**Background**

Server and workstation makers cool their chassis with standard square fans, and replace them in the field. They need a 12 V, 80 mm four-wire axial fan: it takes a speed command from the host and reports its speed. It runs day and night, in any attitude.

**Goals**

- Carry off 300 W of host heat at a 15 °C rise in air temperature. The chassis chokes a fan to about half its free flow.
- Run for 50,000 hours at 40 °C, and work in air of −10 to 70 °C.
- Draw no more than 1.2 A in steady running.
- Follow a 25 kHz pulse-width command and return two speed pulses a turn.
- Survive a 30 N push of a finger on the middle of the stopped fan, from the inlet side, and turn freely afterwards.

**Constraints**

- Standard 80 mm fan mounting: 80 x 80 x 25 mm, with four holes for M4 screws or rubber pins on a 71.5 mm square. Only the leads and plug may stand outside this.
- Mass at most 120 g, since rubber pins may carry it.
- The host's header is one row of five 0.64 mm square pins at 2.54 mm pitch: speed signal, 12 V, ground, command, empty.
- Indoor air with some dust, no water. The chassis provides any finger guard.
- 200,000 a year. This is a mid-priced product: cost matters, but an early failure costs the buyer more than the fan.
- The maker builds small motors and moulds plastics. Its moulds may have two slides at most. Its assemblers don't align by eye, so a part with one right position must find it by itself.

---

## What the air and the finger ask for

Air carries 300 W at a 15 °C rise with 300 / (1.2 · 1005 · 15) = 0.0166 m³/s, or 16.6 l/s. At half the free flow, the fan must move 33 l/s unobstructed.

The finger sets the main static load: 30 N along the axis. Running loads are small. I estimate 11 N mm of torque at 6,300 rpm, which is 0.011 · 660 = 7.3 W at the shaft.

## Sharing 80 mm between air and motor

The throat is 76.6 mm across at its narrowest and the hub 35.2 mm. The annulus is π(38.3² − 17.6²) = 3,640 mm², so 33 l/s needs 9.1 m/s. A 40 mm hub would give the motor more room, but cuts the area to 3,350 mm².

The impeller is 75 mm across. Its tip clearance is 0.8 mm at the trailing edges and grows to about 1 mm where the inlet flare begins. Both ends of the throat flare as far as the square allows.

| Choice | Taken | Alternative | Why the alternative loses |
|---|---|---|---|
| Motor | magnet outside the stator, in the hub | magnet inside the stator | 11 N mm takes 0.8 N at the present 13.9 mm radius, but 1.6 N at 7 mm |
| Bearings | two ball bearings | oil-filled sleeve | it depends on keeping its oil for 50,000 h, warm and in any attitude |
| Bearing seats | turned brass tube | bores moulded in the frame | 0.7° of draft opens a 4 mm seat by 0.1 mm |
| Frame | glass-filled PBT | die-cast aluminium | about 1.7 times the mass for the same shape |
| Leads | across the air stream | along a strut | four leads side by side take 5.4 mm; a strut is 4.4 mm wide |

## Seven blades over four struts

Blade speed rises from 12 m/s at the hub to 25 m/s at the tip. The chord therefore flattens from about 54° to the plane of rotation at the root to 42° at the tip. Seven and four share no factor, so the blades don't all cross struts together, and the curved struts spread each crossing over time.

Seen along the axis the blades don't overlap. At the root each takes about 13 mm of a 15.8 mm pitch, so the impeller mould needs no slides.

## Helping the motor to start

Four teeth under four poles need only one winding and one bridge, but even air gaps would let the rotor park where the current gives no torque. I taper the gap from about 0.4 to 1.2 mm across each shoe, widest at the tip that the magnet meets first. The rotor then parks about 5° past the dead point. That it starts from there every time isn't shown yet: the starting torque must be worked out against the bearings' friction, and tried at −10 °C.

Each tooth carries 54 turns of 0.335 mm wire. The 216 turns of 37.3 mm make 8.1 m, and 0.0172 · 8.1 / 0.088 = 1.58 Ω. At an estimated 0.9 A the copper loses 1.3 W.

The steel cup closes the magnetic path. Half a pole spans 10.9 mm of the magnet's bore; at an estimated 0.21 T the cup's 1.4 mm wall carries 10.9 · 0.21 / 1.4 = 1.6 T. A 1.0 mm wall would reach 2.3 T and saturate.

A Hall latch, a small controller and a full bridge sit on a ring-shaped board under the stator. The controller reads the command and sends the speed pulses. These parts aren't in the model yet; those on top must fit the 1.6 mm between the board and the coil guards.

## Loading both bearings, and sparing them the finger

The bearings sit against two shoulders inside the tube. A spring between the hub and the front inner ring pushes the rotor toward the inlet; a circlip on the shaft pulls the rear inner ring the same way. Both bearings thus carry about 3 N: 1 N/mm over 6 − 2.8 = 3.2 mm. This needs inner rings that slide, so the shaft is 2.99 mm in 3 mm bores. The rotor weighs only about 0.4 N, so the spring keeps it in place in any attitude.

A push on the hub closes a 0.4 mm gap and lands the cup on the tube's end. The bearings feel only the spring's extra 0.4 N. The load goes on through the base to four struts, about 4 x 3.6 mm and 31 mm long. As a cantilever each sees 7.5 · 31 / 8 = 29 MPa, against roughly 100 MPa for the plastic.

## Pieces and processes at 200,000 a year

| Piece | Material | Process | What it asks of the shape |
|---|---|---|---|
| Frame | PBT-GF30 V0 | injection moulded round the tube | two slides for the waist, draft, cored inlet corners |
| Bearing tube | brass C360 | turned, both seats in one chucking | seats open toward the ends |
| Impeller | PBT-GF30 V0 | moulded on shaft and cup | gate in the middle of the hub |
| Shaft | stainless 420 | headed, rolled, hardened, ground | one diameter throughout |
| Rotor cup | steel DC01, zinc plated | drawn, restruck, pierced | even wall |
| 15 laminations and an end sheet | M400-50A, 0.5 mm | progressive die | pegs that lock the pack; the end sheet is pierced instead |
| Two insulators | PBT-GF30 V0 | injection moulded | 0.8 mm walls, no undercuts |
| Preload spring | spring steel | coiled | closed ends |
| Driver board | FR4, 0.8 mm | etched, placed, reflowed | notch that keys the stator |
| Label | polyester | steel-rule die | plain disc |

The 3 x 8 x 4 bearings, magnet ring, circlip, terminal pins, wire, cable tie and plug are bought.

## Getting the leads out

The leads leave a notch in the base, cross the air and lie in a 2.1 mm deep channel. A cable tie draws them onto a bridge there, with its head behind the flange and its loop just inside the outlet face. Each flange has a hooked slot with a 1.5 mm mouth, which takes the 1.3 mm leads one at a time.

## Assembly without aligning by eye

1. Mould the frame round the tube, and the impeller round the shaft and cup.
2. Push the insulators into the locked pack. The slots taper with the shoes, so they fit one way up only.
3. Press in the terminal pins, wind the coils, heat-stake the board and solder pins and leads.
4. Press the stator on the tube. A lug on the frame enters the board's notch and sets the angle.
5. Push in the rear bearing and lightly press in the front one.
6. Glue the magnet into the cup, balance the rotor and put on the spring. Slide the shaft through and fit the circlip.
7. Tie the leads and stick on the label.

The terminal pins stand 20° and 25° from their nearest legs. At 20° each, the board would also go on upside down. With the 5° between them, the holes of an upside-down board miss the pins by 12.1 · 5 · π / 180 = 1.06 mm, and the play is under 0.3 mm.

The impeller mould's loader holds the shaft by its 2.5 mm neck, in a fork 2.6 mm wide. The shaft's other groove is 2.8 mm thick and won't enter. A stop above the fork leaves room only for the 2.7 mm of shaft beyond the neck, so the long end always points into the mould.

The leads come off four reels, one for each colour, through a jig. Its guides bring each lead to its own pad, and after cutting hold the other end at its own way in the plug.

## Verdict on each target

- **300 W at 15 °C rise:** to be tested. I estimate 37 l/s of free flow against the 33 needed.
- **50,000 hours at 40 °C:** to be tested.
- **−10 to 70 °C:** to be tested. The winding and board may pass 100 °C, so the controller must be a 125 °C grade.
- **1.2 A:** to be tested. I expect about 0.9 A.
- **Command and speed pulses:** to be tested; the controller's program is still to be written.
- **30 N push:** met, with 29 MPa in the struts and the bearings spared.
- **Envelope and holes:** met. The flanges are 80.0 mm at their widest and 25 mm over their faces; the holes narrow from 4.4 to 4.3 mm on a 71.5 mm square.
- **120 g:** met, at a calculated 105 g.
- **Header:** met, by a five-way plug with four contacts.
- **Two slides:** met. The frame's waist takes two, the impeller and insulators none.
- **Self-locating parts:** met. The driver board fits its legs and pins one way up only, the loader takes the shaft one way round only, and the jig brings each lead to its pad and plug way. Only the setter who threads the reels goes by colour.
- **Mid-priced:** not costed. Parts, moulds and assembly must be priced before release.

Some weak spots stay open. The leads disturb the air, so the flow must be measured with them in place. The sliding bearing rings may creep on the shaft, which the life test must watch. The cup's wall has little magnetic reserve, so the magnet's real flux must be measured before the cup's tools are ordered. The separate controller and bridge take more parts than a one-chip driver, and the pins of the bridge and Hall latch need checking before boards are ordered. The label and bearing shields keep out dust but not water.

design.py (build123d, millimetres) builds the pieces and their assembly, and ends with product, the parts list, where each made piece names the folder of its shop programs. Its other words: bodies: what moves as one, the first standing still; joins: how the copies of a body hold; joints: a tree, each at 0 in the pose drawn; flexible: thin and springy; springs: their two ends; cables: drawn only; order: each copy with the way it comes from, and how far; show: about six seconds of the product at work; set: formed after fitting; part_of: the larger machine; in_place: wound, tied or threaded where it sits; yearly: how many are made in a year; spec: the ratings, loads, sizes and flows of such a product; tools: tool points with their payload; tolerances: datums, sizes and fits that matter, by piece.

FILE: design.py
"""80 x 25 four-wire chassis fan, 12 V 1.2 A. Pieces are built about the fan's axis: z = 0 is the outlet face, and air flows toward -z."""
from math import cos, radians, sin, sqrt, tan

from build123d import *


# Frame
SIDE, DEPTH, CORNER_R, EDGE_R, FLANGE = 80, 25, 4.25, 0.4, 4
HOLE_PITCH, HOLE_D = 71.5, 4.4  # fan 80 mounting face
THROAT_R, MOUTH_R, FLAT, FLARE, WAIST_R = 38.3, 42.5, 38.7, 5.5, 41.3
DRAFT, SHUT_OFF = 0.7, 3.5  # degrees: on walls, and where mould steel meets steel
RIB, POCKET_R, POCKET_DEPTH = 1.5, 44.3, 2.5  # corner pockets of the inlet flange
BASE_R, BASE_WALL, STRUT_H = 17.5, 1.8, 3.6
STRUT_CENTRE, STRUT_R, STRUT_W = (32.3, -9.5), 48, 4.4
STRUT_BLENDS = [(8, 1.2), (45, 12)]  # angle on the base and radius, on a strut's hollow side and on its back
MARK_D, MARK_DEPTH, WELL_DEPTH = 2.4, 0.3, 1
MARK_AT, WELL_AT, INLET_MARK_AT, TRAY_MARK_AT = (36.5, 30.5), (36.7, -27.3), (31, 34.5), (-2.2, -3.8)
FLAT_STEP, ARROW_L, ARROW_DEPTH = 0.2, 3.5, 0.3  # the waist's flats lie under the flanges' edges
FLOW_ARROW_AT, TURN_ARROW_AT = (-3, 8), (2.5, 8)  # x and z on the top flat
RIM_R, BOSS_R, BOSS_TOP = 15.5, 7.2, 6  # inside the base: its rim and the tube's boss
BASE_RIBS, BASE_RIB_W, BASE_RIB_TOP = 5, 1.1, 3  # from boss to rim
LUG_W, LUG_R, LUG_PLAY = 1.6, 8.8, 0.2  # a lug on the boss keys the stator by a notch in its board

# Leads, 26 AWG
LEAD_D, LEAD_PITCH, LEAD_ANGLE = 1.3, 1.35, 60
LEAD_SLOT = [(26.3, 41), (26.3, 38.5), (30.5, 38.5), (28.4, 35.2), (23.3, 36.9), (23.9, 38.5), (24.8, 38.5), (24.8, 41)]
IN_SLOT = [(28.6, 37.3), (27.3, 36.6), (26, 37.3), (24.6, 37.4)]  # where each lead passes the flange
CHANNEL = Pos(23.8, 34.7) * Rot(0, 0, 64)  # under the middle of the cable tie, x along the leads
CHANNEL_L, CHANNEL_W, CHANNEL_DEPTH = 5, 5.5, 2.1
TRAY_W = (7.6, 11)  # the channel's block, at its inner end and at the flange
NOTCH_W = 7  # where the leads leave the base
TIE_W, TIE_T, TIE_PLAY, BRIDGE_W = 1.8, 0.8, 0.3, 7.4  # the tie draws the leads onto a bridge between two windows
TIE_HEAD, LEAD_GRIP = (3.4, 3.4, 2.7), 0.15  # its head lies behind the flange
LABEL_D, LABEL_T, LABEL_DEPTH = 29, 0.1, 0.3

# Impeller
BLADES, BLADE_POSE, TIP_R, TIP_TOP, TIP_CORNER_R, ROOT_R = 7, 90, 37.5, 23.5, 1.5, 0.6
HUB_R, HUB_RIM, HUB_TOP, HUB_WALL, HUB_EDGE_R = 17.6, 5.5, 24, 1.2, 1.3
NOSE_R, TAIL_W, GATE_D = 0.5, 1, 1.4
# Blade sections: distance from the axis, leading edge y and z, trailing edge y, camber, thickness
BLADE_ROWS = [(14, 3.2, 21.4, -7.6, 1.3, 1.7), (20, 5.4, 21.6, -9.4, 1.4, 1.6), (26, 7.8, 22, -10.4, 1.5, 1.5),
              (32, 10.6, 22.5, -9.7, 1.6, 1.4), (38, 13.7, 23.1, -7.3, 1.6, 1.3)]
RUN_OUT_ROW = (41, 15.4, 23.4, -5.4, 1.6, 1.3)  # carries the parting past the tip

# Spindle
SHAFT_D, BEARING_D, BEARING_W, INNER_RING_D = 3, 8, 4, 4.3  # ball bearing 693ZZ
JOURNAL_D = SHAFT_D - 0.01  # the inner rings slide on it, so that the spring loads both and keeps the outer rings on their shoulders
CLIP_GROOVE_D, CLIP_T, CLIP_BACK, CLIP_LUG_R = 2.8, 0.4, 0.8, 3.2  # DIN 471 3 x 0.4
BEARING_Z = (2.4, 11.6)
SPRING_D, SPRING_WIRE, SPRING_L = 4.1, 0.35, 2.8
SPRING_Z = BEARING_Z[1] + BEARING_W
SHAFT_END, SHAFT_TOP, SHAFT_CHAMFER = 1.3, 22.6, 0.3
CLIP_GROOVE = (BEARING_Z[0] - CLIP_T - 0.1, BEARING_Z[0])
NECK_D, NECK = 2.5, (19.4, 19.9)
TUBE_FOOT_D, TUBE_D, TUBE_BORE, TUBE_CHAMFER = 10.6, 9.5, 6.8, 0.3
TUBE_GROOVE_D, TUBE_GROOVE = 10, (2.5, 3.8)
BAND_D, BAND_H = 9.65, 2  # knurled; it grips the stator between the bearings, where the tube's wall is thick
SEAT_D = (BEARING_D, BEARING_D - 0.01)  # the rear bearing is pushed in by hand, the front one lightly pressed
RELIEF_D, RELIEF_Z = 8.1, SPRING_Z + 0.5  # the front bearing drops freely as far as its seat
END_PLAY = 0.4  # a push on the hub lands the cup on the tube's end before anything else meets

# Motor: four poles, 4 x 54 turns, 1.58 ohms; at 12 V it gives the blades 11 N mm at 6300 rpm and takes about 0.9 A
POLES, STATOR_R, AIR_GAP, STATOR_BORE = 4, 13.5, 0.4, 9.6
YOKE_R, SHOE_R, TOOTH_W, SLOT_GAP = 6.7, 11.8, 3.8, 2.2
SHOE_EASE = 0.8  # the gap tapers across each shoe, so the rotor parks in one place a pole, 5 degrees past its dead point
SLOT_EASE = SHOE_EASE / 2  # the slots taper with it, so the insulators fit the stack one way up only
SHEETS, SHEET_T, STACK_Z = 16, 0.5, 9.5
STACK_H = SHEETS * SHEET_T
INTERLOCK_R, INTERLOCK_D, INTERLOCK_H, INTERLOCK_FIT = 9, 1.2, 0.25, 0.02
LINER, LINER_PLAY, LINER_DEPTH, GUARD_T, GUARD_H = 0.8, 0.1, 3.7, 0.8, 2.3
LINED = LINER + LINER_PLAY
GUARD_FLAT = sqrt((YOKE_R + LINED) ** 2 - (TOOTH_W / 2 + LINED) ** 2)  # the inner guard is flat where the turns cross a tooth, from slot to slot
COIL_BUILD, WIRE_D = 2.2, 0.335
CUP_R, CUP_T, CUP_BEND, CUP_HOLE_D, KEY_D, KEY_R = 16.4, 1.4, 1.6, 5.6, 2.5, 9  # the cup's wall carries half a pole's flux, under 1.7 T
CUP_TOP = HUB_TOP - HUB_WALL
TUBE_TOP = CUP_TOP - CUP_T - END_PLAY
MAGNET_H, MAGNET_GLUE, HUB_BOSS_D = 12, 0.025, 7
CUP_RIM = CUP_TOP - CUP_T - CUP_BEND - MAGNET_H  # the magnet fills the straight wall, from the rim to the bend
BOARD_D, BOARD_BORE, BOARD_T, BOARD_Z = 32, 15.2, 0.8, 4
POST_R, POST_D, STUD_D, STAKE_D, STAKE_H = 12.4, 2.1, 1.2, 2.2, 0.55
PIN_R, PIN_POST_D = 12.1, 2.6
PIN_W, PIN_SEAT_D, PIN_L, PIN_Z, WRAP_ROOM = 0.64, 0.8, 5.5, 3, 1.2  # a square pin's corners cut into its round seat
PIN_ANGLES, LEG_ANGLES, PAD_ANGLE = (290, 335), (0, 90, 180, 270), 45  # on the stator; the pins stand unequally far from their legs, so the board fits one way up only
STATOR_ANGLE = LEAD_ANGLE - PAD_ANGLE
PAD_R, PAD_PITCH, LEAD_HOLE, PIN_HOLE, STUD_HOLE = 13.4, 2.4, 0.8, 1.2, 1.4

# Plug: single row, 2.54 pitch, for 0.64 square pins
WAYS, WAY_PITCH, PLUG_L, PLUG_W, PLUG_T, LATCH_H = 5, 2.54, 19, 13, 3, 3.5
CONTACT_W, CONTACT_L = 1.6, 12  # crimp sockets
LEADS = {"red": 1, "yellow": 0, "blue": 3, "black": 2}  # 12 V, tachometer, PWM and ground, each with its way in the plug

UP = (Align.CENTER, Align.CENTER, Align.MIN)


def slope(degrees):
    return tan(radians(degrees))


def polar(r, degrees, z=0):
    return Vector(r * cos(radians(degrees)), r * sin(radians(degrees)), z)


def turned(*points, blend=0):
    """The solid of revolution of an outline of (r, z) points, its corners rounded by blend."""
    with BuildPart() as part:
        with BuildSketch(Plane.XZ) as outline:
            Polygon(*points, align=None)
            if blend:
                fillet(outline.vertices(), blend)
        revolve()
    return part.part


def waist_room():
    """What lies between the flanges: the room round the waist and its flats, and a pocket for the cable tie."""
    flat, inner = SIDE / 2 - FLAT_STEP, FLANGE - (SIDE - FLAT) * slope(1.5)
    corner = flat - flat * slope(DRAFT)
    both = lambda *half: [*half, *[(r, DEPTH - z) for r, z in reversed(half)]]
    with BuildPart() as waist:
        with BuildSketch(Plane.XZ) as section:
            Polygon(*both((0, FLANGE - 1), (WAIST_R + 1.8, FLANGE - 1), (WAIST_R, FLANGE + 2)), align=None)
            fillet(section.vertices().group_by(Axis.X)[1], 0.6)
        revolve()
        with BuildSketch():
            Polygon((flat, 0), (corner, flat), (-corner, flat), (-flat, 0), (-corner, -flat), (corner, -flat), align=None)
        extrude(amount=DEPTH, mode=Mode.INTERSECT)
    with BuildPart() as part:
        add(turned(*both((FLAT, FLANGE), (SIDE, inner))))
        add(waist.part, mode=Mode.SUBTRACT)
        a, b = [(CHANNEL * Pos(x, y)).position for x, y in ((-2.2, -6.5), (-1.3, 5.2))]
        with BuildSketch(Plane.XY.offset(FLANGE)):
            Polygon(a, (a.X + 0.5, SIDE / 2), (b.X - 0.5, SIDE / 2), b, align=None)
        extrude(amount=TIE_HEAD[2] + TIE_PLAY)
    return part.part


def arrows():
    """The air's way and the impeller's, sunk into the top flat."""
    tip, head, stem = ARROW_L / 2, 1.2, 0.45
    with BuildSketch() as arrow:
        Polygon((tip, 0), (0, head), (0, stem), (-tip, stem), (-tip, -stem), (0, -stem), (0, -head), align=None)
    with BuildPart() as part:
        with BuildSketch(Plane.XZ.offset(FLAT_STEP - SIDE / 2)):
            with Locations(Location(FLOW_ARROW_AT, -90), Location(TURN_ARROW_AT, 180)):
                add(arrow.sketch)
        extrude(amount=ARROW_DEPTH)
    return part.part


def spool():
    """The frame's outside: two square flanges and the waist between them."""
    with BuildPart() as part:
        with BuildSketch(Plane.XY.offset(DEPTH / 2)):
            side = SIDE + (DEPTH - 2 * FLANGE) * slope(DRAFT)
            RectangleRounded(side, side, CORNER_R)
        extrude(amount=DEPTH / 2, both=True, taper=DRAFT)
        ends = part.faces().sort_by(Axis.Z)
        fillet(ends[0].edges() + ends[-1].edges(), EDGE_R)
        add(waist_room(), mode=Mode.SUBTRACT)
        add(arrows(), mode=Mode.SUBTRACT)
    return part.part


def strut_room():
    """The cone inside the outlet's flare; the struts taper toward the impeller within it."""
    return turned((0, 0), (THROAT_R - FLARE * slope(SHUT_OFF), 0), (THROAT_R, FLARE), (0, FLARE))


def lead_channel():
    """The groove that takes the leads from the throat to their slot."""
    with BuildPart() as part:
        with BuildSketch(Plane(CHANNEL)):
            with Locations((-CHANNEL_L - 0.3, 0)):
                Rectangle(CHANNEL_L + 3, CHANNEL_W + 0.3, align=(Align.MIN, Align.CENTER))
        extrude(amount=CHANNEL_DEPTH, taper=SHUT_OFF)
    return part.part


def throat():
    """The air way: narrowest at the blades' trailing edges, flared at both ends as far as the square allows."""
    top_r = THROAT_R + (DEPTH - 2 * FLARE) * slope(DRAFT)
    with BuildPart() as part:
        with BuildSketch(Plane.XZ) as section:
            Polygon((0, 0), (MOUTH_R, 0), (THROAT_R, FLARE), (top_r, DEPTH - FLARE), (MOUTH_R, DEPTH), (0, DEPTH), align=None)
            fillet(section.vertices().sort_by_distance((top_r, DEPTH - FLARE))[0], 5)
        revolve()
        with BuildSketch(Plane.XY.offset(FLARE)):
            Rectangle(2 * FLAT, 2 * FLAT)
        extrude(amount=DEPTH, taper=-DRAFT, both=True, mode=Mode.INTERSECT)
    return part.part


def spider():
    """The outline of the motor base with its four curved struts."""
    wall = (FLAT + SIDE / 2) / 2
    with BuildSketch() as strut:
        with Locations(STRUT_CENTRE):
            Circle(STRUT_R + STRUT_W / 2)
            Circle(STRUT_R - STRUT_W / 2, mode=Mode.SUBTRACT)
        Polygon((0, 0), (-20, 3), (-20, wall), (23, wall), (23, 36), align=None, mode=Mode.INTERSECT)
    with BuildSketch() as sketch:
        Circle(BASE_R)
        with PolarLocations(0, 4):
            add(strut.sketch)
        for angle, radius in STRUT_BLENDS:
            fillet([sketch.vertices().sort_by_distance(polar(BASE_R, angle + 90 * k))[0] for k in range(4)], radius)
    return sketch.sketch


def tray():
    """The outline of the block that holds the lead channel."""
    inner, outer = TRAY_W[0] / 2, TRAY_W[1] / 2
    with BuildSketch(Plane(CHANNEL)) as sketch:
        Polygon((-CHANNEL_L, -inner), (0.5, -outer), (0.5, outer), (-CHANNEL_L, inner), align=None)
    return sketch.sketch


def motor_base():
    with BuildPart() as base:
        extrude(spider(), STRUT_H, taper=5)
        fillet(base.edges().group_by(Axis.Z)[-1], 1)
        extrude(tray(), STRUT_H, taper=5)
        add(strut_room(), mode=Mode.INTERSECT)
        Cylinder(BOSS_R + 0.1, BOSS_TOP, align=UP)
        add(turned((BOSS_R, BASE_WALL), (RIM_R, BASE_WALL), (RIM_R + 0.2, DEPTH / 2), (BOSS_R - 0.2, DEPTH / 2), blend=0.5), mode=Mode.SUBTRACT)
        with BuildSketch(Plane.XY.offset(BASE_WALL)), PolarLocations((BOSS_R + RIM_R) / 2, BASE_RIBS, LEAD_ANGLE + 180):
            Rectangle(RIM_R - BOSS_R + 1, BASE_RIB_W)
        extrude(amount=BASE_RIB_TOP - BASE_WALL, taper=2)
        with BuildSketch(Plane.XY.offset(BASE_WALL)), PolarLocations(BOSS_R, 1, LEAD_ANGLE):
            SlotOverall(2 * (LUG_R - BOSS_R), LUG_W)
        extrude(amount=BOSS_TOP - BASE_WALL, taper=DRAFT)
        with BuildSketch(Plane.XY.offset(BASE_WALL)), PolarLocations(RIM_R + 1, 1, LEAD_ANGLE):
            Rectangle(5, NOTCH_W)
        extrude(amount=STRUT_H, taper=-2, mode=Mode.SUBTRACT)
        Cylinder(LABEL_D / 2 + 0.3, LABEL_DEPTH, align=UP, mode=Mode.SUBTRACT)
        add(tube_envelope(), mode=Mode.SUBTRACT)
    return base.part


def corner_pockets():
    """What cores the inlet flange, leaving a rim, a boss and a diagonal rib; it stays solid round the lead slot."""
    with BuildSketch(Plane.XY.offset(DEPTH)) as sketch:
        Rectangle(SIDE - 2 * RIB, SIDE - 2 * RIB)
        Circle(POCKET_R, mode=Mode.SUBTRACT)
        with GridLocations(HOLE_PITCH, HOLE_PITCH, 2, 2):
            Circle(HOLE_D / 2 + RIB, mode=Mode.SUBTRACT)
        with PolarLocations(0, 2, 45, 180):
            Rectangle(2 * SIDE, RIB, mode=Mode.SUBTRACT)
        Polygon((0, 0), (SIDE, SIDE), (0, SIDE), align=None, mode=Mode.SUBTRACT)
        fillet(sketch.vertices(), 0.4)
    return sketch.sketch.faces().filter_by(lambda face: face.area > 10)


def make_frame():
    with BuildPart() as webs:  # they carry the struts and the tray across the flare
        extrude(spider(), FLARE, taper=-1)
        extrude(tray(), FLARE, taper=-1)
        add(strut_room(), mode=Mode.SUBTRACT)
        add(throat(), mode=Mode.INTERSECT)
    with BuildPart() as frame:
        add(spool())
        add(throat(), mode=Mode.SUBTRACT)
        add(webs.part)
        add(motor_base())
        extrude(corner_pockets(), -POCKET_DEPTH, taper=1, mode=Mode.SUBTRACT)
        for face in (Plane.XY.reverse(), Plane.XY.offset(DEPTH)):
            with Locations(face), GridLocations(HOLE_PITCH, HOLE_PITCH, 2, 2):
                add(turned((0, 0), (HOLE_D / 2 + 0.3, 0), (HOLE_D / 2, -0.3), (HOLE_D / 2 - 0.05, -FLANGE), (0, -FLANGE)), mode=Mode.SUBTRACT)
        for z, way in ((FLANGE, -1), (DEPTH - FLANGE, 1)):
            with BuildSketch(Plane.XY.offset(z)):
                Polygon(*LEAD_SLOT, align=None)
            extrude(amount=way * FLANGE, taper=-DRAFT, mode=Mode.SUBTRACT)
        add(lead_channel(), mode=Mode.SUBTRACT)
        with Locations(CHANNEL):  # the cable tie's groove, and a window each side of the bridge
            window = TIE_T + TIE_PLAY
            Box(TIE_W + TIE_PLAY, BRIDGE_W + 2 * window, CHANNEL_DEPTH, align=UP, mode=Mode.SUBTRACT)
            with GridLocations(0, BRIDGE_W + window, 1, 2):
                Box(TIE_W + TIE_PLAY, window, FLANGE, align=UP, mode=Mode.SUBTRACT)
        with PolarLocations(0, 4), Locations(MARK_AT):  # ejector marks
            Cylinder(MARK_D / 2, 2 * MARK_DEPTH, mode=Mode.SUBTRACT)
        with Locations((*INLET_MARK_AT, DEPTH)):
            Cylinder(MARK_D / 2, 2 * MARK_DEPTH, mode=Mode.SUBTRACT)
        with Locations(CHANNEL * Pos(TRAY_MARK_AT)):
            Cylinder(MARK_D / 4, 2 * MARK_DEPTH, mode=Mode.SUBTRACT)
        with PolarLocations(0, 2), Locations(WELL_AT):
            Cylinder(MARK_D / 2, WELL_DEPTH, align=UP, mode=Mode.SUBTRACT)
    return frame.part


def tube_envelope():
    """The tube's outside: a grooved foot in the base, a shoulder under the stator, and the band that the stator is pressed on."""
    foot, band, pilot, groove, c = TUBE_FOOT_D / 2, BAND_D / 2, TUBE_D / 2, TUBE_GROOVE_D / 2, TUBE_CHAMFER
    return turned((0, LABEL_DEPTH), (foot, LABEL_DEPTH), (foot, TUBE_GROOVE[0]), (groove, TUBE_GROOVE[0]), (groove, TUBE_GROOVE[1]), (foot, TUBE_GROOVE[1]),
                  (foot, STACK_Z), (band, STACK_Z), (band, STACK_Z + BAND_H - c), (pilot, STACK_Z + BAND_H), (pilot, TUBE_TOP - c), (pilot - c / 2, TUBE_TOP), (0, TUBE_TOP))


def make_tube():
    rear, front, bore, relief = SEAT_D[0] / 2, SEAT_D[1] / 2, TUBE_BORE / 2, RELIEF_D / 2
    c, shoulder = TUBE_CHAMFER, BEARING_Z[0] + BEARING_W
    with BuildPart() as tube:
        add(tube_envelope())
        add(turned((0, LABEL_DEPTH), (rear + c, LABEL_DEPTH), (rear, LABEL_DEPTH + c), (rear, shoulder), (bore, shoulder), (bore, BEARING_Z[1]), (front, BEARING_Z[1]),
                   (front, RELIEF_Z), (relief, RELIEF_Z + c), (relief, TUBE_TOP - c), (rear + c, TUBE_TOP), (0, TUBE_TOP)), mode=Mode.SUBTRACT)
    return tube.part


def blade_points(row):
    """Centre of the nose, middle of the camber line, middle of the tail, and the way to the suction side."""
    _, lead_y, lead_z, tail_y, camber, _ = row
    nose, tail = Vector(lead_y - NOSE_R, lead_z), Vector(tail_y + TAIL_W / 2, HUB_RIM)
    out = (nose - tail).normalized().rotate(Axis.Z, 90)
    return nose, (nose + tail) / 2 + out * camber, tail, out


def blade():
    with BuildPart() as part:
        for row in BLADE_ROWS:
            nose, middle, tail, out = blade_points(row)
            x, thickness = row[0], row[-1]
            up, ahead = out.rotate(Axis.Z, -15) * NOSE_R, out.rotate(Axis.Z, -105) * NOSE_R
            with BuildSketch(Plane.YZ.offset(x)):
                with BuildLine():
                    back = ThreePointArc(tail - (TAIL_W / 2, 0), middle + out * thickness / 2, nose + up)
                    ThreePointArc(nose + up, nose + ahead, nose - up)
                    face = ThreePointArc(nose - up, middle - out * thickness / 2, tail + (TAIL_W / 2, 0))
                    Line(face @ 1, back @ 0)
                make_face()
        loft()
    return part.part


def blade_shadow(ahead, sunk=0):
    """What lies under a blade's camber line, to a steep face that stands so far ahead of its nose."""
    with BuildPart() as part:
        for row in [*BLADE_ROWS, RUN_OUT_ROW]:
            nose, middle, tail, out = blade_points(row)
            crest = nose + (NOSE_R + ahead, 0)
            with BuildSketch(Plane.YZ.offset(row[0])):
                with BuildLine():
                    foot = tail - (0.4, 1)
                    ThreePointArc(foot, middle - out * sunk, nose)
                    Polyline(nose, crest, (crest.X + (crest.Y - foot.Y) * slope(SHUT_OFF), foot.Y), foot)
                make_face()
        loft()
    return part.part


def hub_room():
    """The room inside the hub, round the shaft's boss."""
    boss, inner = HUB_BOSS_D / 2, CUP_TOP - CUP_T
    with BuildPart() as part:
        with BuildSketch(Plane.XZ) as section:
            Polygon((0, HUB_RIM), (CUP_R, HUB_RIM), (CUP_R, inner), (boss + 0.1, inner), (boss, SPRING_Z + SPRING_L), (0, SPRING_Z + SPRING_L), align=None)
            fillet(section.vertices().sort_by_distance((CUP_R, inner))[0], CUP_BEND + CUP_T)
        revolve()
    return part.part

def make_impeller():
    lean, below = (HUB_TOP - HUB_RIM) * slope(DRAFT), 2
    with BuildPart() as pad:  # under each blade the hub is drafted the other way
        add(blade_shadow(ROOT_R + 0.1, 0.2))
        add(turned((CUP_R, 0), (HUB_R - 0.02, 0), (HUB_R + 0.05 + lean, HUB_TOP), (CUP_R, HUB_TOP)), mode=Mode.INTERSECT)
    with BuildPart() as impeller:
        with Locations((0, 0, HUB_RIM - below)):
            Cone(HUB_R, HUB_R - lean, HUB_TOP - HUB_RIM + below, align=UP)
        with PolarLocations(0, BLADES, BLADE_POSE):
            add(blade())
        fillet(impeller.edges().filter_by(GeomType.BSPLINE).filter_by(lambda e: Vector((e @ 0.5).X, (e @ 0.5).Y).length < HUB_R + 0.1), ROOT_R)
        with PolarLocations(0, BLADES, BLADE_POSE):
            add(pad.part)
        with BuildSketch(Plane.XZ) as swept:
            Polygon((0, HUB_RIM), (TIP_R, HUB_RIM), (TIP_R, TIP_TOP), (HUB_R + 2, TIP_TOP), (HUB_R + 2, DEPTH), (0, DEPTH), align=None)
            fillet(swept.vertices().sort_by_distance((TIP_R, TIP_TOP))[0], TIP_CORNER_R)
        revolve(mode=Mode.INTERSECT)
        fillet(impeller.edges().sort_by(Axis.Z)[-1], HUB_EDGE_R)
        add([hub_room(), make_cup(), make_shaft()], mode=Mode.SUBTRACT)
        add(turned((GATE_D / 2, HUB_TOP), (GATE_D / 2 + 0.1, HUB_TOP - 0.3), (1.2, HUB_TOP - 0.3), (1.5, HUB_TOP)), mode=Mode.SUBTRACT)  # dimple round the gate
    return impeller.part

def make_shaft():
    """A plain pin, with the clip's groove at one end, and a neck and a knurl in the hub."""
    r, c = JOURNAL_D / 2, SHAFT_CHAMFER
    groove = lambda d, z: [(r, z[0]), (d / 2, z[0]), (d / 2, z[1]), (r, z[1])]
    return turned((0, SHAFT_END), (r - c, SHAFT_END), (r, SHAFT_END + c), *groove(CLIP_GROOVE_D, CLIP_GROOVE), *groove(NECK_D, NECK),
                  (r, SHAFT_TOP - c), (r - c, SHAFT_TOP), (0, SHAFT_TOP))


def make_cup():
    with BuildPart() as cup:
        with Locations((0, 0, CUP_RIM)):
            Cylinder(CUP_R, CUP_TOP - CUP_RIM, align=UP)
        fillet(cup.edges().sort_by(Axis.Z)[-1], CUP_BEND + CUP_T)
        offset(amount=-CUP_T, openings=cup.faces().sort_by(Axis.Z)[0])
        Hole(CUP_HOLE_D / 2, DEPTH)
        with PolarLocations(KEY_R, 4):  # the hub's plastic keys into these
            Hole(KEY_D / 2, DEPTH)
    return cup.part


def ring(outside, bore, height):
    with BuildPart() as part:
        Cylinder(outside / 2, height, align=UP)
        Hole(bore / 2)
    return part.part


def make_magnet():
    return ring(2 * (CUP_R - CUP_T - MAGNET_GLUE), 2 * (STATOR_R + AIR_GAP), MAGNET_H)


def make_inner_ring():
    return ring(INNER_RING_D, SHAFT_D, BEARING_W)


def make_outer_ring():
    # the outer ring is drawn in one with the balls and both shields
    r, lip, shield = BEARING_D / 2, TUBE_BORE / 2, INNER_RING_D / 2 + 0.1
    half = [(shield, 0.3), (lip, 0.3), (lip, 0), (r - 0.15, 0), (r, 0.15)]
    return turned(*half, *[(x, BEARING_W - z) for x, z in reversed(half)])


def make_spring():
    # five coils with closed ends, drawn as the tube that they fill
    return ring(SPRING_D, SPRING_D - 2 * SPRING_WIRE, SPRING_L)


def make_clip():
    """A circlip, which goes on along the axis."""
    bore, lug, eye = CLIP_GROOVE_D / 2, 0.85, 0.5
    with BuildPart() as clip:
        with BuildSketch():
            with Locations((-CLIP_BACK / 4, 0)):
                Circle(bore + CLIP_BACK * 3 / 4)
            with PolarLocations(CLIP_LUG_R - lug, 2, -26, 104):
                Circle(lug)
                Circle(eye, mode=Mode.SUBTRACT)
            Circle(bore, mode=Mode.SUBTRACT)
            Rectangle(CLIP_LUG_R, 0.5, align=(Align.MIN, Align.CENTER), mode=Mode.SUBTRACT)
        extrude(amount=CLIP_T)
    return clip.part


def shoes(r, ease):
    """A round of radius r that drops by ease across each pole, toward the tip that the magnet meets first."""
    with BuildSketch() as pole:
        with BuildLine():
            arc = ThreePointArc(polar(r - ease, -45), polar(r - ease / 2, 0), polar(r, 45))
            Polyline(arc @ 1, (0, 0), arc @ 0)
        make_face()
    with BuildSketch() as sketch:
        with PolarLocations(0, POLES):
            add(pole.sketch)
    return sketch.sketch


def slots(inset=0):
    """The four winding slots, smaller all round by inset, with their openings."""
    with BuildSketch() as sketch:
        add(shoes(SHOE_R - inset, SLOT_EASE))
        Circle(YOKE_R + inset, mode=Mode.SUBTRACT)
        with PolarLocations(0, 2, 0, 180):
            Rectangle(3 * STATOR_R, TOOTH_W + 2 * inset, mode=Mode.SUBTRACT)
        fillet(sketch.vertices().filter_by(lambda v: min(abs(v.X), abs(v.Y)) < TOOTH_W), 0.4)
        with PolarLocations(SHOE_R, POLES, 45):
            Rectangle(4, SLOT_GAP)
    return sketch.sketch


def flat_sheet():
    with BuildPart() as sheet:
        with BuildSketch():
            add(shoes(STATOR_R, SHOE_EASE))
            add(slots(), mode=Mode.SUBTRACT)
            Circle(STATOR_BORE / 2, mode=Mode.SUBTRACT)
        extrude(amount=SHEET_T)
    return sheet.part


def make_lamination():
    """Each tooth has a half-sheared peg, which the die presses into the next sheet."""
    with BuildPart() as sheet:
        add(flat_sheet())
        with PolarLocations(INTERLOCK_R, POLES):
            Cylinder(INTERLOCK_D / 2, INTERLOCK_H, align=UP, mode=Mode.SUBTRACT)
            with Locations((0, 0, SHEET_T)):
                Cylinder((INTERLOCK_D + INTERLOCK_FIT) / 2, INTERLOCK_H, align=UP)
    return sheet.part


def make_end_lamination():
    """Pierced in place of the pegs, it parts one stack from the next."""
    with BuildPart() as sheet:
        add(flat_sheet())
        with PolarLocations(INTERLOCK_R, POLES):
            Hole(INTERLOCK_D / 2)
    return sheet.part


def inner_guard(inset=0):
    """The outline of the guard round the yoke, smaller all round by inset."""
    with BuildSketch() as sketch:
        Circle(YOKE_R + LINED - inset)
        Rectangle(2 * (GUARD_FLAT - inset), 2 * (GUARD_FLAT - inset), mode=Mode.INTERSECT)
    return sketch.sketch


def make_top_insulator():
    """An end plate on z = 0, with liners that reach down into the slots and guards that keep the coils in."""
    with BuildPart() as part:
        with BuildSketch():
            Circle(STATOR_R - 0.5)
            Circle(TUBE_FOOT_D / 2 + 0.3, mode=Mode.SUBTRACT)
        extrude(amount=LINER)
        with BuildSketch():
            add(slots(LINER_PLAY))
            add(shoes(SHOE_R - LINER_PLAY, SLOT_EASE), mode=Mode.INTERSECT)
        extrude(amount=-LINER_DEPTH, taper=0.5)
        with BuildSketch(Plane.XY.offset(LINER)):
            Circle(SHOE_R - LINED + GUARD_T)
            add(shoes(SHOE_R - LINED, SLOT_EASE), mode=Mode.SUBTRACT)
            add(inner_guard())
            add(inner_guard(GUARD_T), mode=Mode.SUBTRACT)
        extrude(amount=GUARD_H)
        extrude(slots(LINED), STACK_H, both=True, mode=Mode.SUBTRACT)
    return part.part


def make_base_insulator(staked=True):
    """The same, mirrored, with two posts for the pins and four legs, whose studs are heat-staked under the board."""
    reach = STACK_Z - BOARD_Z - BOARD_T
    head_d, head_h = (STAKE_D, STAKE_H) if staked else (STUD_D, STAKE_H * (STAKE_D / STUD_D) ** 2)
    with BuildPart() as part:
        add(mirror(make_top_insulator(), Plane.XY, mode=Mode.PRIVATE))
        for angle in (*LEG_ANGLES, *PIN_ANGLES):
            r, d, height = (PIN_R, PIN_POST_D, reach - WRAP_ROOM) if angle in PIN_ANGLES else (POST_R, POST_D, reach)
            with Locations(polar(r, angle, -height)):
                Cone(d / 2 - 0.1, d / 2 - 0.02, height, align=UP)
                if angle in PIN_ANGLES:
                    Cylinder(PIN_SEAT_D / 2, 2 * (PIN_Z + PIN_L - STACK_Z + height), mode=Mode.SUBTRACT)
                else:
                    Cylinder(STUD_D / 2, 2 * BOARD_T)
                    with Locations((0, 0, -BOARD_T - head_h)):
                        Cylinder(head_d / 2, head_h, align=UP)
    return part.part


def make_pin():
    with BuildPart() as pin:
        Box(PIN_W, PIN_W, PIN_L, align=UP)
    return pin.part


def make_winding():
    """Four coils in series, in alternating sense, each end wrapped on a pin. Current into the first pin makes the shoe above it a north pole."""
    start, end, middle = YOKE_R + LINED + 0.05, SHOE_R - LINED - 0.05, STACK_Z + STACK_H / 2
    w, h = TOOTH_W + 2 * LINED, STACK_H + 2 * LINER
    with BuildPart() as coil:  # its turns are drawn as one solid
        with BuildSketch(Plane.YZ), Locations((0, middle)):
            RectangleRounded(w + 2 * COIL_BUILD, h + 2 * COIL_BUILD, COIL_BUILD)
            Rectangle(w, h, mode=Mode.SUBTRACT)
        extrude(amount=end)
        with BuildSketch():
            add(shoes(end, SLOT_EASE))
            add(inner_guard(-0.05), mode=Mode.SUBTRACT)
        extrude(amount=DEPTH, mode=Mode.INTERSECT)
    wrap_z = BOARD_Z + BOARD_T + WRAP_ROOM - 0.5
    runs = [(polar(start + 1.5, a + 24, middle + 4), polar(start + 1.5, a + 66, middle + 4)) for a in (0, 90, 180)]
    runs += [(polar(end - 2, a, middle - h / 2 - COIL_BUILD + 0.4), polar(PIN_R - PIN_W / 2 - WIRE_D, a, wrap_z)) for a in PIN_ANGLES]
    with BuildPart() as winding:
        with PolarLocations(0, POLES):
            add(coil.part)
        for a, b in runs:
            with Locations(Plane(a, z_dir=b - a)):
                Cylinder(WIRE_D / 2, (b - a).length, align=UP)
        with Locations([polar(PIN_R, a, wrap_z - 0.4) for a in PIN_ANGLES]):
            Cylinder(PIN_W / 2 + 1.6 * WIRE_D, 0.8, align=UP)
            Box(PIN_W + 0.04, PIN_W + 0.04, 0.8, align=UP, mode=Mode.SUBTRACT)
    return winding.part


PADS = [polar(PAD_R, PAD_ANGLE) + polar((k - 1.5) * PAD_PITCH, PAD_ANGLE + 90) for k in range(len(LEADS))]


def board_outline():
    with BuildSketch() as sketch:
        Circle(BOARD_D / 2)
        Circle(BOARD_BORE / 2, mode=Mode.SUBTRACT)
        with PolarLocations(BOSS_R, 1, PAD_ANGLE):
            SlotOverall(2 * (LUG_R + LUG_PLAY - BOSS_R), LUG_W + 2 * LUG_PLAY, mode=Mode.SUBTRACT)
    return sketch.sketch


def make_board():
    with BuildPart() as board:
        extrude(board_outline(), BOARD_T)
        with Locations([polar(PIN_R, a) for a in PIN_ANGLES]):
            Hole(PIN_HOLE / 2)
        with Locations([polar(POST_R, a) for a in LEG_ANGLES]):
            Hole(STUD_HOLE / 2)
        with Locations(PADS):
            Hole(LEAD_HOLE / 2)
    return board.part


def make_cable_tie():
    """Drawn tight over the leads and round the bridge, its tail cut off at the head."""
    side, row, top = BRIDGE_W / 2, len(LEADS) * LEAD_PITCH / 2, CHANNEL_DEPTH - LEAD_D + LEAD_GRIP
    half = [(row, top), (side, CHANNEL_DEPTH), (side, FLANGE)]
    with BuildPart() as tie:  # its teeth and pawl aren't drawn
        with BuildSketch(Plane.YZ):
            loop = Polygon(*half, *[(-y, z) for y, z in reversed(half)], align=None)
            offset(amount=TIE_T)
            add(loop, mode=Mode.SUBTRACT)
        extrude(amount=TIE_W / 2, both=True)
        with Locations((0, -side, FLANGE)):
            Box(*TIE_HEAD, align=UP)
    return tie.part


def make_label():
    with BuildPart() as label:
        Cylinder(LABEL_D / 2, LABEL_T, align=UP)
    return label.part


def make_plug():
    """The leads enter at x = 0, and the nose points along +x."""
    along = (Align.MIN, Align.CENTER, Align.CENTER)
    with BuildPart() as plug:
        Box(PLUG_L, PLUG_W, PLUG_T, align=along)
        with Locations((PLUG_L - 4.5, 0, PLUG_T / 2 + 0.5)), GridLocations(0, 3 * WAY_PITCH, 1, 2):  # keying ribs
            Box(4.5, 1.3, 1, align=along)
        with BuildSketch(Plane.XZ):  # latch
            Polygon((6, -LATCH_H), (PLUG_L - 3, -LATCH_H), (PLUG_L - 1, -PLUG_T / 2), (PLUG_L - 4, -PLUG_T / 2), (PLUG_L - 4, 0.8 - LATCH_H), (6, 0.8 - LATCH_H), align=None)
        extrude(amount=2, both=True)
        with GridLocations(0, WAY_PITCH, 1, WAYS):
            Box(PLUG_L - 1, CONTACT_W, CONTACT_W, align=along, mode=Mode.SUBTRACT)
            Box(PLUG_L, 0.9, 0.9, align=along, mode=Mode.SUBTRACT)
            with Locations((1, 0, PLUG_T / 2), (9, 0, PLUG_T / 2)):
                Box(1.5, 1, PLUG_T / 2, align=along, mode=Mode.SUBTRACT)
    return plug.part


def make_contact():
    with BuildPart() as contact:
        Box(CONTACT_L, CONTACT_W, CONTACT_W, align=(Align.MIN, Align.CENTER, Align.CENTER))
        with Locations((CONTACT_L, 0, 0)):
            Box(CONTACT_L, 0.64, 0.64, mode=Mode.SUBTRACT)
    return contact.part


FAN = Plane((0, 0, SIDE / 2), x_dir=(-1, 0, 0), z_dir=(0, 1, 0)).location
STATOR = FAN * Rot(0, 0, STATOR_ANGLE)
PLUG = Pos(-78, 8, LATCH_H) * Rot(0, 0, 180)
LEAD_PATH = [(-30.5, 7, 81), (-36, 8, 84.5), (-42, 8, 85.5), (-48, 8, 82.5), (-53, 8, 76), (-60, 8, 55), (-62, 8, 25), (-64, 8, 13), (-69, 8, 5.5)]
CONTACTS = {colour: PLUG * Pos(PLUG_L - 1 - CONTACT_L, (way - 2) * WAY_PITCH, 0) for colour, way in LEADS.items()}


def lead(k, colour):
    """A lead's points and directions: from its pad, across the air stream, under the tie, through the slot, and twisted to the plug."""
    def spot(place, point, way):
        return ["frame", tuple((place * Pos(point)).position), tuple((Location((0, 0, 0), place.orientation) * Pos(way)).position)]

    side, low = (k - 1.5) * LEAD_PITCH, BASE_WALL + LEAD_D / 2
    notch, under = FAN * Rot(0, 0, LEAD_ANGLE), CHANNEL_DEPTH - (LEAD_D - LEAD_GRIP) / 2
    points = [spot(STATOR, PADS[k] + (0, 0, BOARD_Z), (0, 0, -1)), spot(notch, (BASE_R - 1.5, 1.2 * side, low), (1, 0.2, 0)),
              spot(FAN * CHANNEL, (-CHANNEL_L - 0.5, side + 0.2, under), (1, -0.25, 0)), spot(FAN * CHANNEL, (0.6, side, under), (1, 0, 0)),
              spot(FAN, (*IN_SLOT[k], FLANGE), (0, 0, 1))]
    path = Spline(*LEAD_PATH)
    steps = 16
    for i in range(steps + 1):
        t, turn = i / steps, 90 * (i + k)
        out = Vector(0, 1, 0).rotate(Axis((0, 0, 0), path % t), turn)
        points.append(["frame", tuple(path @ t + out * 0.75 * LEAD_D), tuple(path % t + (path % t).cross(out) * 0.25)])
    entry = CONTACTS[colour] * Pos(CONTACT_L + 1 - PLUG_L, 0, 0)
    return [*points, spot(entry, (0, 0, 0), (1, 0, 0)), spot(CONTACTS[colour], (0, 0, 0), (1, 0, 0))]


if __name__ == "__main__":
    lamination, inner_ring, outer_ring, pin, contact = make_lamination(), make_inner_ring(), make_outer_ring(), make_pin(), make_contact()
    assembly = Compound(children=[
        FAN * make_frame(),  # Frame-1
        FAN * make_tube(),  # Bearing tube-1
        FAN * make_impeller(),  # Impeller-1
        FAN * make_shaft(),  # Shaft-1
        FAN * make_cup(),  # Rotor cup-1
        FAN * Pos(0, 0, CUP_RIM) * make_magnet(),  # Magnet ring-1
        *[FAN * Pos(0, 0, z) * inner_ring for z in BEARING_Z],  # Bearing inner ring
        *[FAN * Pos(0, 0, z) * outer_ring for z in BEARING_Z],  # Bearing outer ring
        FAN * Pos(0, 0, SPRING_Z) * make_spring(),  # Preload spring-1
        FAN * Pos(0, 0, BEARING_Z[0] - CLIP_T) * make_clip(),  # Retaining clip-1
        *[STATOR * Pos(0, 0, STACK_Z + k * SHEET_T) * lamination for k in range(SHEETS - 1)],  # Lamination
        STATOR * Pos(0, 0, STACK_Z + STACK_H - SHEET_T) * make_end_lamination(),  # End lamination-1
        STATOR * Pos(0, 0, STACK_Z + STACK_H) * make_top_insulator(),  # Top insulator-1
        STATOR * Pos(0, 0, STACK_Z) * make_base_insulator(),  # Base insulator-1
        *[STATOR * Pos(polar(PIN_R, a, PIN_Z)) * pin for a in PIN_ANGLES],  # Terminal pin
        STATOR * make_winding(),  # Winding-1
        STATOR * Pos(0, 0, BOARD_Z) * make_board(),  # Driver board-1
        FAN * CHANNEL * make_cable_tie(),  # Cable tie-1
        FAN * Pos(0, 0, LABEL_DEPTH - LABEL_T) * make_label(),  # Label-1
        PLUG * make_plug(),  # Plug-1
        *[place * contact for place in CONTACTS.values()],  # Plug contact
    ])

STACK = [*[f"Lamination-{k + 1}" for k in range(SHEETS - 1)], "End lamination-1"]
PINS = ["Terminal pin-1", "Terminal pin-2"]
PLUG_PARTS = ["Plug-1", *[f"Plug contact-{k + 1}" for k in range(len(LEADS))]]
INLET, OUTLET = [0, 1, 0], [0, -1, 0]
BEARING, CONNECTOR = "ball bearing 693ZZ 3 x 8 x 4", "crimp plug 5-way 2.54 mm with 4 tinned contacts, 3 A"

product = {
    "name": "80 mm four-wire server chassis fan",
    "yearly": 200000,
    "part_of": "server chassis",
    "pieces": {
        "Frame": {"folder": "frame", "material": "PBT-GF30 V0", "finish": "black plastic"},
        "Bearing tube": {"folder": "bearing_tube", "material": "brass C360", "finish": "brass"},
        "Impeller": {"folder": "impeller", "material": "PBT-GF30 V0", "finish": "black plastic"},
        "Shaft": {"folder": "shaft", "material": "stainless steel 420", "finish": "stainless steel"},
        "Rotor cup": {"folder": "rotor_cup", "material": "steel DC01", "finish": "zinc steel"},
        "Magnet ring": {"bought": "injection-bonded NdFeB ring magnet 29.95 x 27.8 x 12, 0.4 T, 4 poles", "material": "bonded neodymium", "finish": "dark grey paint", "grams": 5},
        "Bearing inner ring": {"bought": BEARING, "material": "bearing steel 100Cr6", "finish": "steel"},
        "Bearing outer ring": {"bought": BEARING, "material": "bearing steel 100Cr6", "finish": "steel", "grams": 0.6},
        "Preload spring": {"folder": "preload_spring", "material": "spring steel", "finish": "steel"},
        "Retaining clip": {"bought": "circlip DIN 471 3 x 0.4", "material": "spring steel", "finish": "blackened steel", "flexible": True},
        "Lamination": {"folder": "lamination", "material": "electrical steel M400-50A", "finish": "steel"},
        "End lamination": {"folder": "end_lamination", "material": "electrical steel M400-50A", "finish": "steel"},
        "Top insulator": {"folder": "top_insulator", "material": "PBT-GF30 V0", "finish": "white plastic"},
        "Base insulator": {"folder": "base_insulator", "material": "PBT-GF30 V0", "finish": "white plastic", "set": True},
        "Terminal pin": {"bought": "square terminal pin 0.64 x 0.64 x 5.5, tinned brass", "material": "brass C260", "finish": "tin"},
        "Winding": {"bought": "enamelled copper wire 0.335, class F, 4 x 54 turns", "material": "copper", "finish": "copper", "grams": 6},
        "Driver board": {"folder": "driver_board", "material": "FR4", "finish": "green plastic"},
        "Cable tie": {"bought": "cable tie 71 x 1.8, heat-stabilised nylon", "material": "PA6", "finish": "black plastic", "flexible": True},
        "Label": {"folder": "label", "material": "PET", "finish": "white plastic"},
        "Plug": {"bought": CONNECTOR, "material": "PA6 V0", "finish": "black plastic"},
        "Plug contact": {"bought": CONNECTOR, "material": "phosphor bronze", "finish": "tin", "grams": 0.06},
    },
    "bodies": {"frame": ["Frame-1"],
               "rotor": ["Impeller-1", "Shaft-1", "Rotor cup-1", "Magnet ring-1", "Bearing inner ring-1", "Bearing inner ring-2", "Preload spring-1", "Retaining clip-1"]},
    "joins": [["Frame-1", "Bearing tube-1", "overmould"], ["Impeller-1", "Shaft-1", "overmould"], ["Impeller-1", "Rotor cup-1", "overmould"],
              ["Magnet ring-1", "Rotor cup-1", "glue"], ["Retaining clip-1", "Shaft-1", "snap"], ["Bearing outer ring-2", "Bearing tube-1", "press"],
              *[[sheet, following, "press"] for sheet, following in zip(STACK, STACK[1:])],
              *[[sheet, "Bearing tube-1", "press"] for sheet in STACK[:round(BAND_H / SHEET_T)]],
              ["Base insulator-1", "Driver board-1", "stake"],
              ["Winding-1", "Top insulator-1", "tie"], ["Winding-1", "Base insulator-1", "tie"],
              *[[pin, other, how] for pin in PINS for other, how in (("Base insulator-1", "press"), ("Winding-1", "solder"), ("Driver board-1", "solder"))],
              ["Cable tie-1", "Frame-1", "tie"], ["Label-1", "Frame-1", "glue"]],
    "joints": [{"name": "spin", "type": "hinge", "on": "frame", "moves": "rotor", "at": [0, BEARING_Z[1], SIDE / 2], "axis": INLET}],  # a push also slides it in by END_PLAY
    "springs": [{"copy": "Preload spring-1", "from": ["rotor", [0, SPRING_Z, SIDE / 2]], "to": ["rotor", [0, SPRING_Z + SPRING_L, SIDE / 2]]}],
    "cables": [{"d": LEAD_D, "finish": f"{colour} plastic", "through": lead(k, colour)} for k, colour in enumerate(LEADS)],

    "order": [
        {"put": ["Bearing tube-1"]},
        {"put": ["Frame-1"], "from": OUTLET, "travel": 20},  # it comes from no side, but is moulded round the tube
        {"group": "stack", "steps": [{"put": [STACK[0]]}, *[{"put": [sheet], "from": INLET, "travel": 5} for sheet in STACK[1:]]]},  # in the die
        {"group": "stator", "steps": [
            {"put": ["@stack"]},
            {"put": ["Top insulator-1"], "from": INLET, "travel": 10},
            {"put": ["Base insulator-1"], "from": OUTLET, "travel": 10},
            {"put": PINS, "from": OUTLET, "travel": 10},
            {"put": ["Winding-1"], "in_place": "wound"},
            {"put": ["Driver board-1"], "from": OUTLET, "travel": 10}]},
        {"put": ["@stator"], "from": INLET, "travel": 30},
        {"put": PLUG_PARTS, "from": [0, 0, 1], "travel": 10},  # it comes with the stator, crimped on leads that are already soldered in the board
        {"put": ["Bearing inner ring-1", "Bearing outer ring-1"], "from": OUTLET, "travel": 10},
        {"put": ["Bearing inner ring-2", "Bearing outer ring-2"], "from": INLET, "travel": 20},
        {"group": "rotor", "steps": [
            {"put": ["Shaft-1", "Rotor cup-1"]},
            {"put": ["Impeller-1"], "from": INLET, "travel": 25},  # it comes from no side, but is moulded onto both
            {"put": ["Magnet ring-1"], "from": OUTLET, "travel": 25},  # the rotor is then balanced with dabs of putty inside the hub, which aren't drawn
            {"put": ["Preload spring-1"], "from": OUTLET, "travel": 25}]},
        {"put": ["@rotor"], "from": INLET, "travel": 30},
        {"put": ["Retaining clip-1"], "from": OUTLET, "travel": 5},
        {"put": ["Cable tie-1"], "in_place": "tied"},
        {"put": ["Label-1"], "from": OUTLET, "travel": 5}],
    "show": [{"move": {"spin": 360}, "seconds": 1.5}, {"move": {"spin": 3240}, "seconds": 4.5, "steady": True}],
    "tolerances": {"Shaft": {"features": [{"at": [JOURNAL_D / 2, 0, BEARING_Z[1]], "size": "h5", "ra": 0.2}]},
                   "Bearing tube": {"features": [{"at": [d / 2, 0, z + BEARING_W / 2], "size": "H6", "ra": 0.8} for d, z in zip(SEAT_D, BEARING_Z)]}},
    "spec": {"size": [SIDE, DEPTH, SIDE], "grams": 105, "volts": 12, "watts": 14.4, "rpm": 6300, "celsius": [-10, 70],
             "mates": [["Frame-1", "fan 80"]],
             "swap": {"pull": [0, 0, 1], "grip": "Frame-1", "tools": True},  # the plug and four screws of the chassis come out first
             "air": {"in": INLET, "watts": 300, "rise": 15}},  # the host's heat, at about half the free flow
}
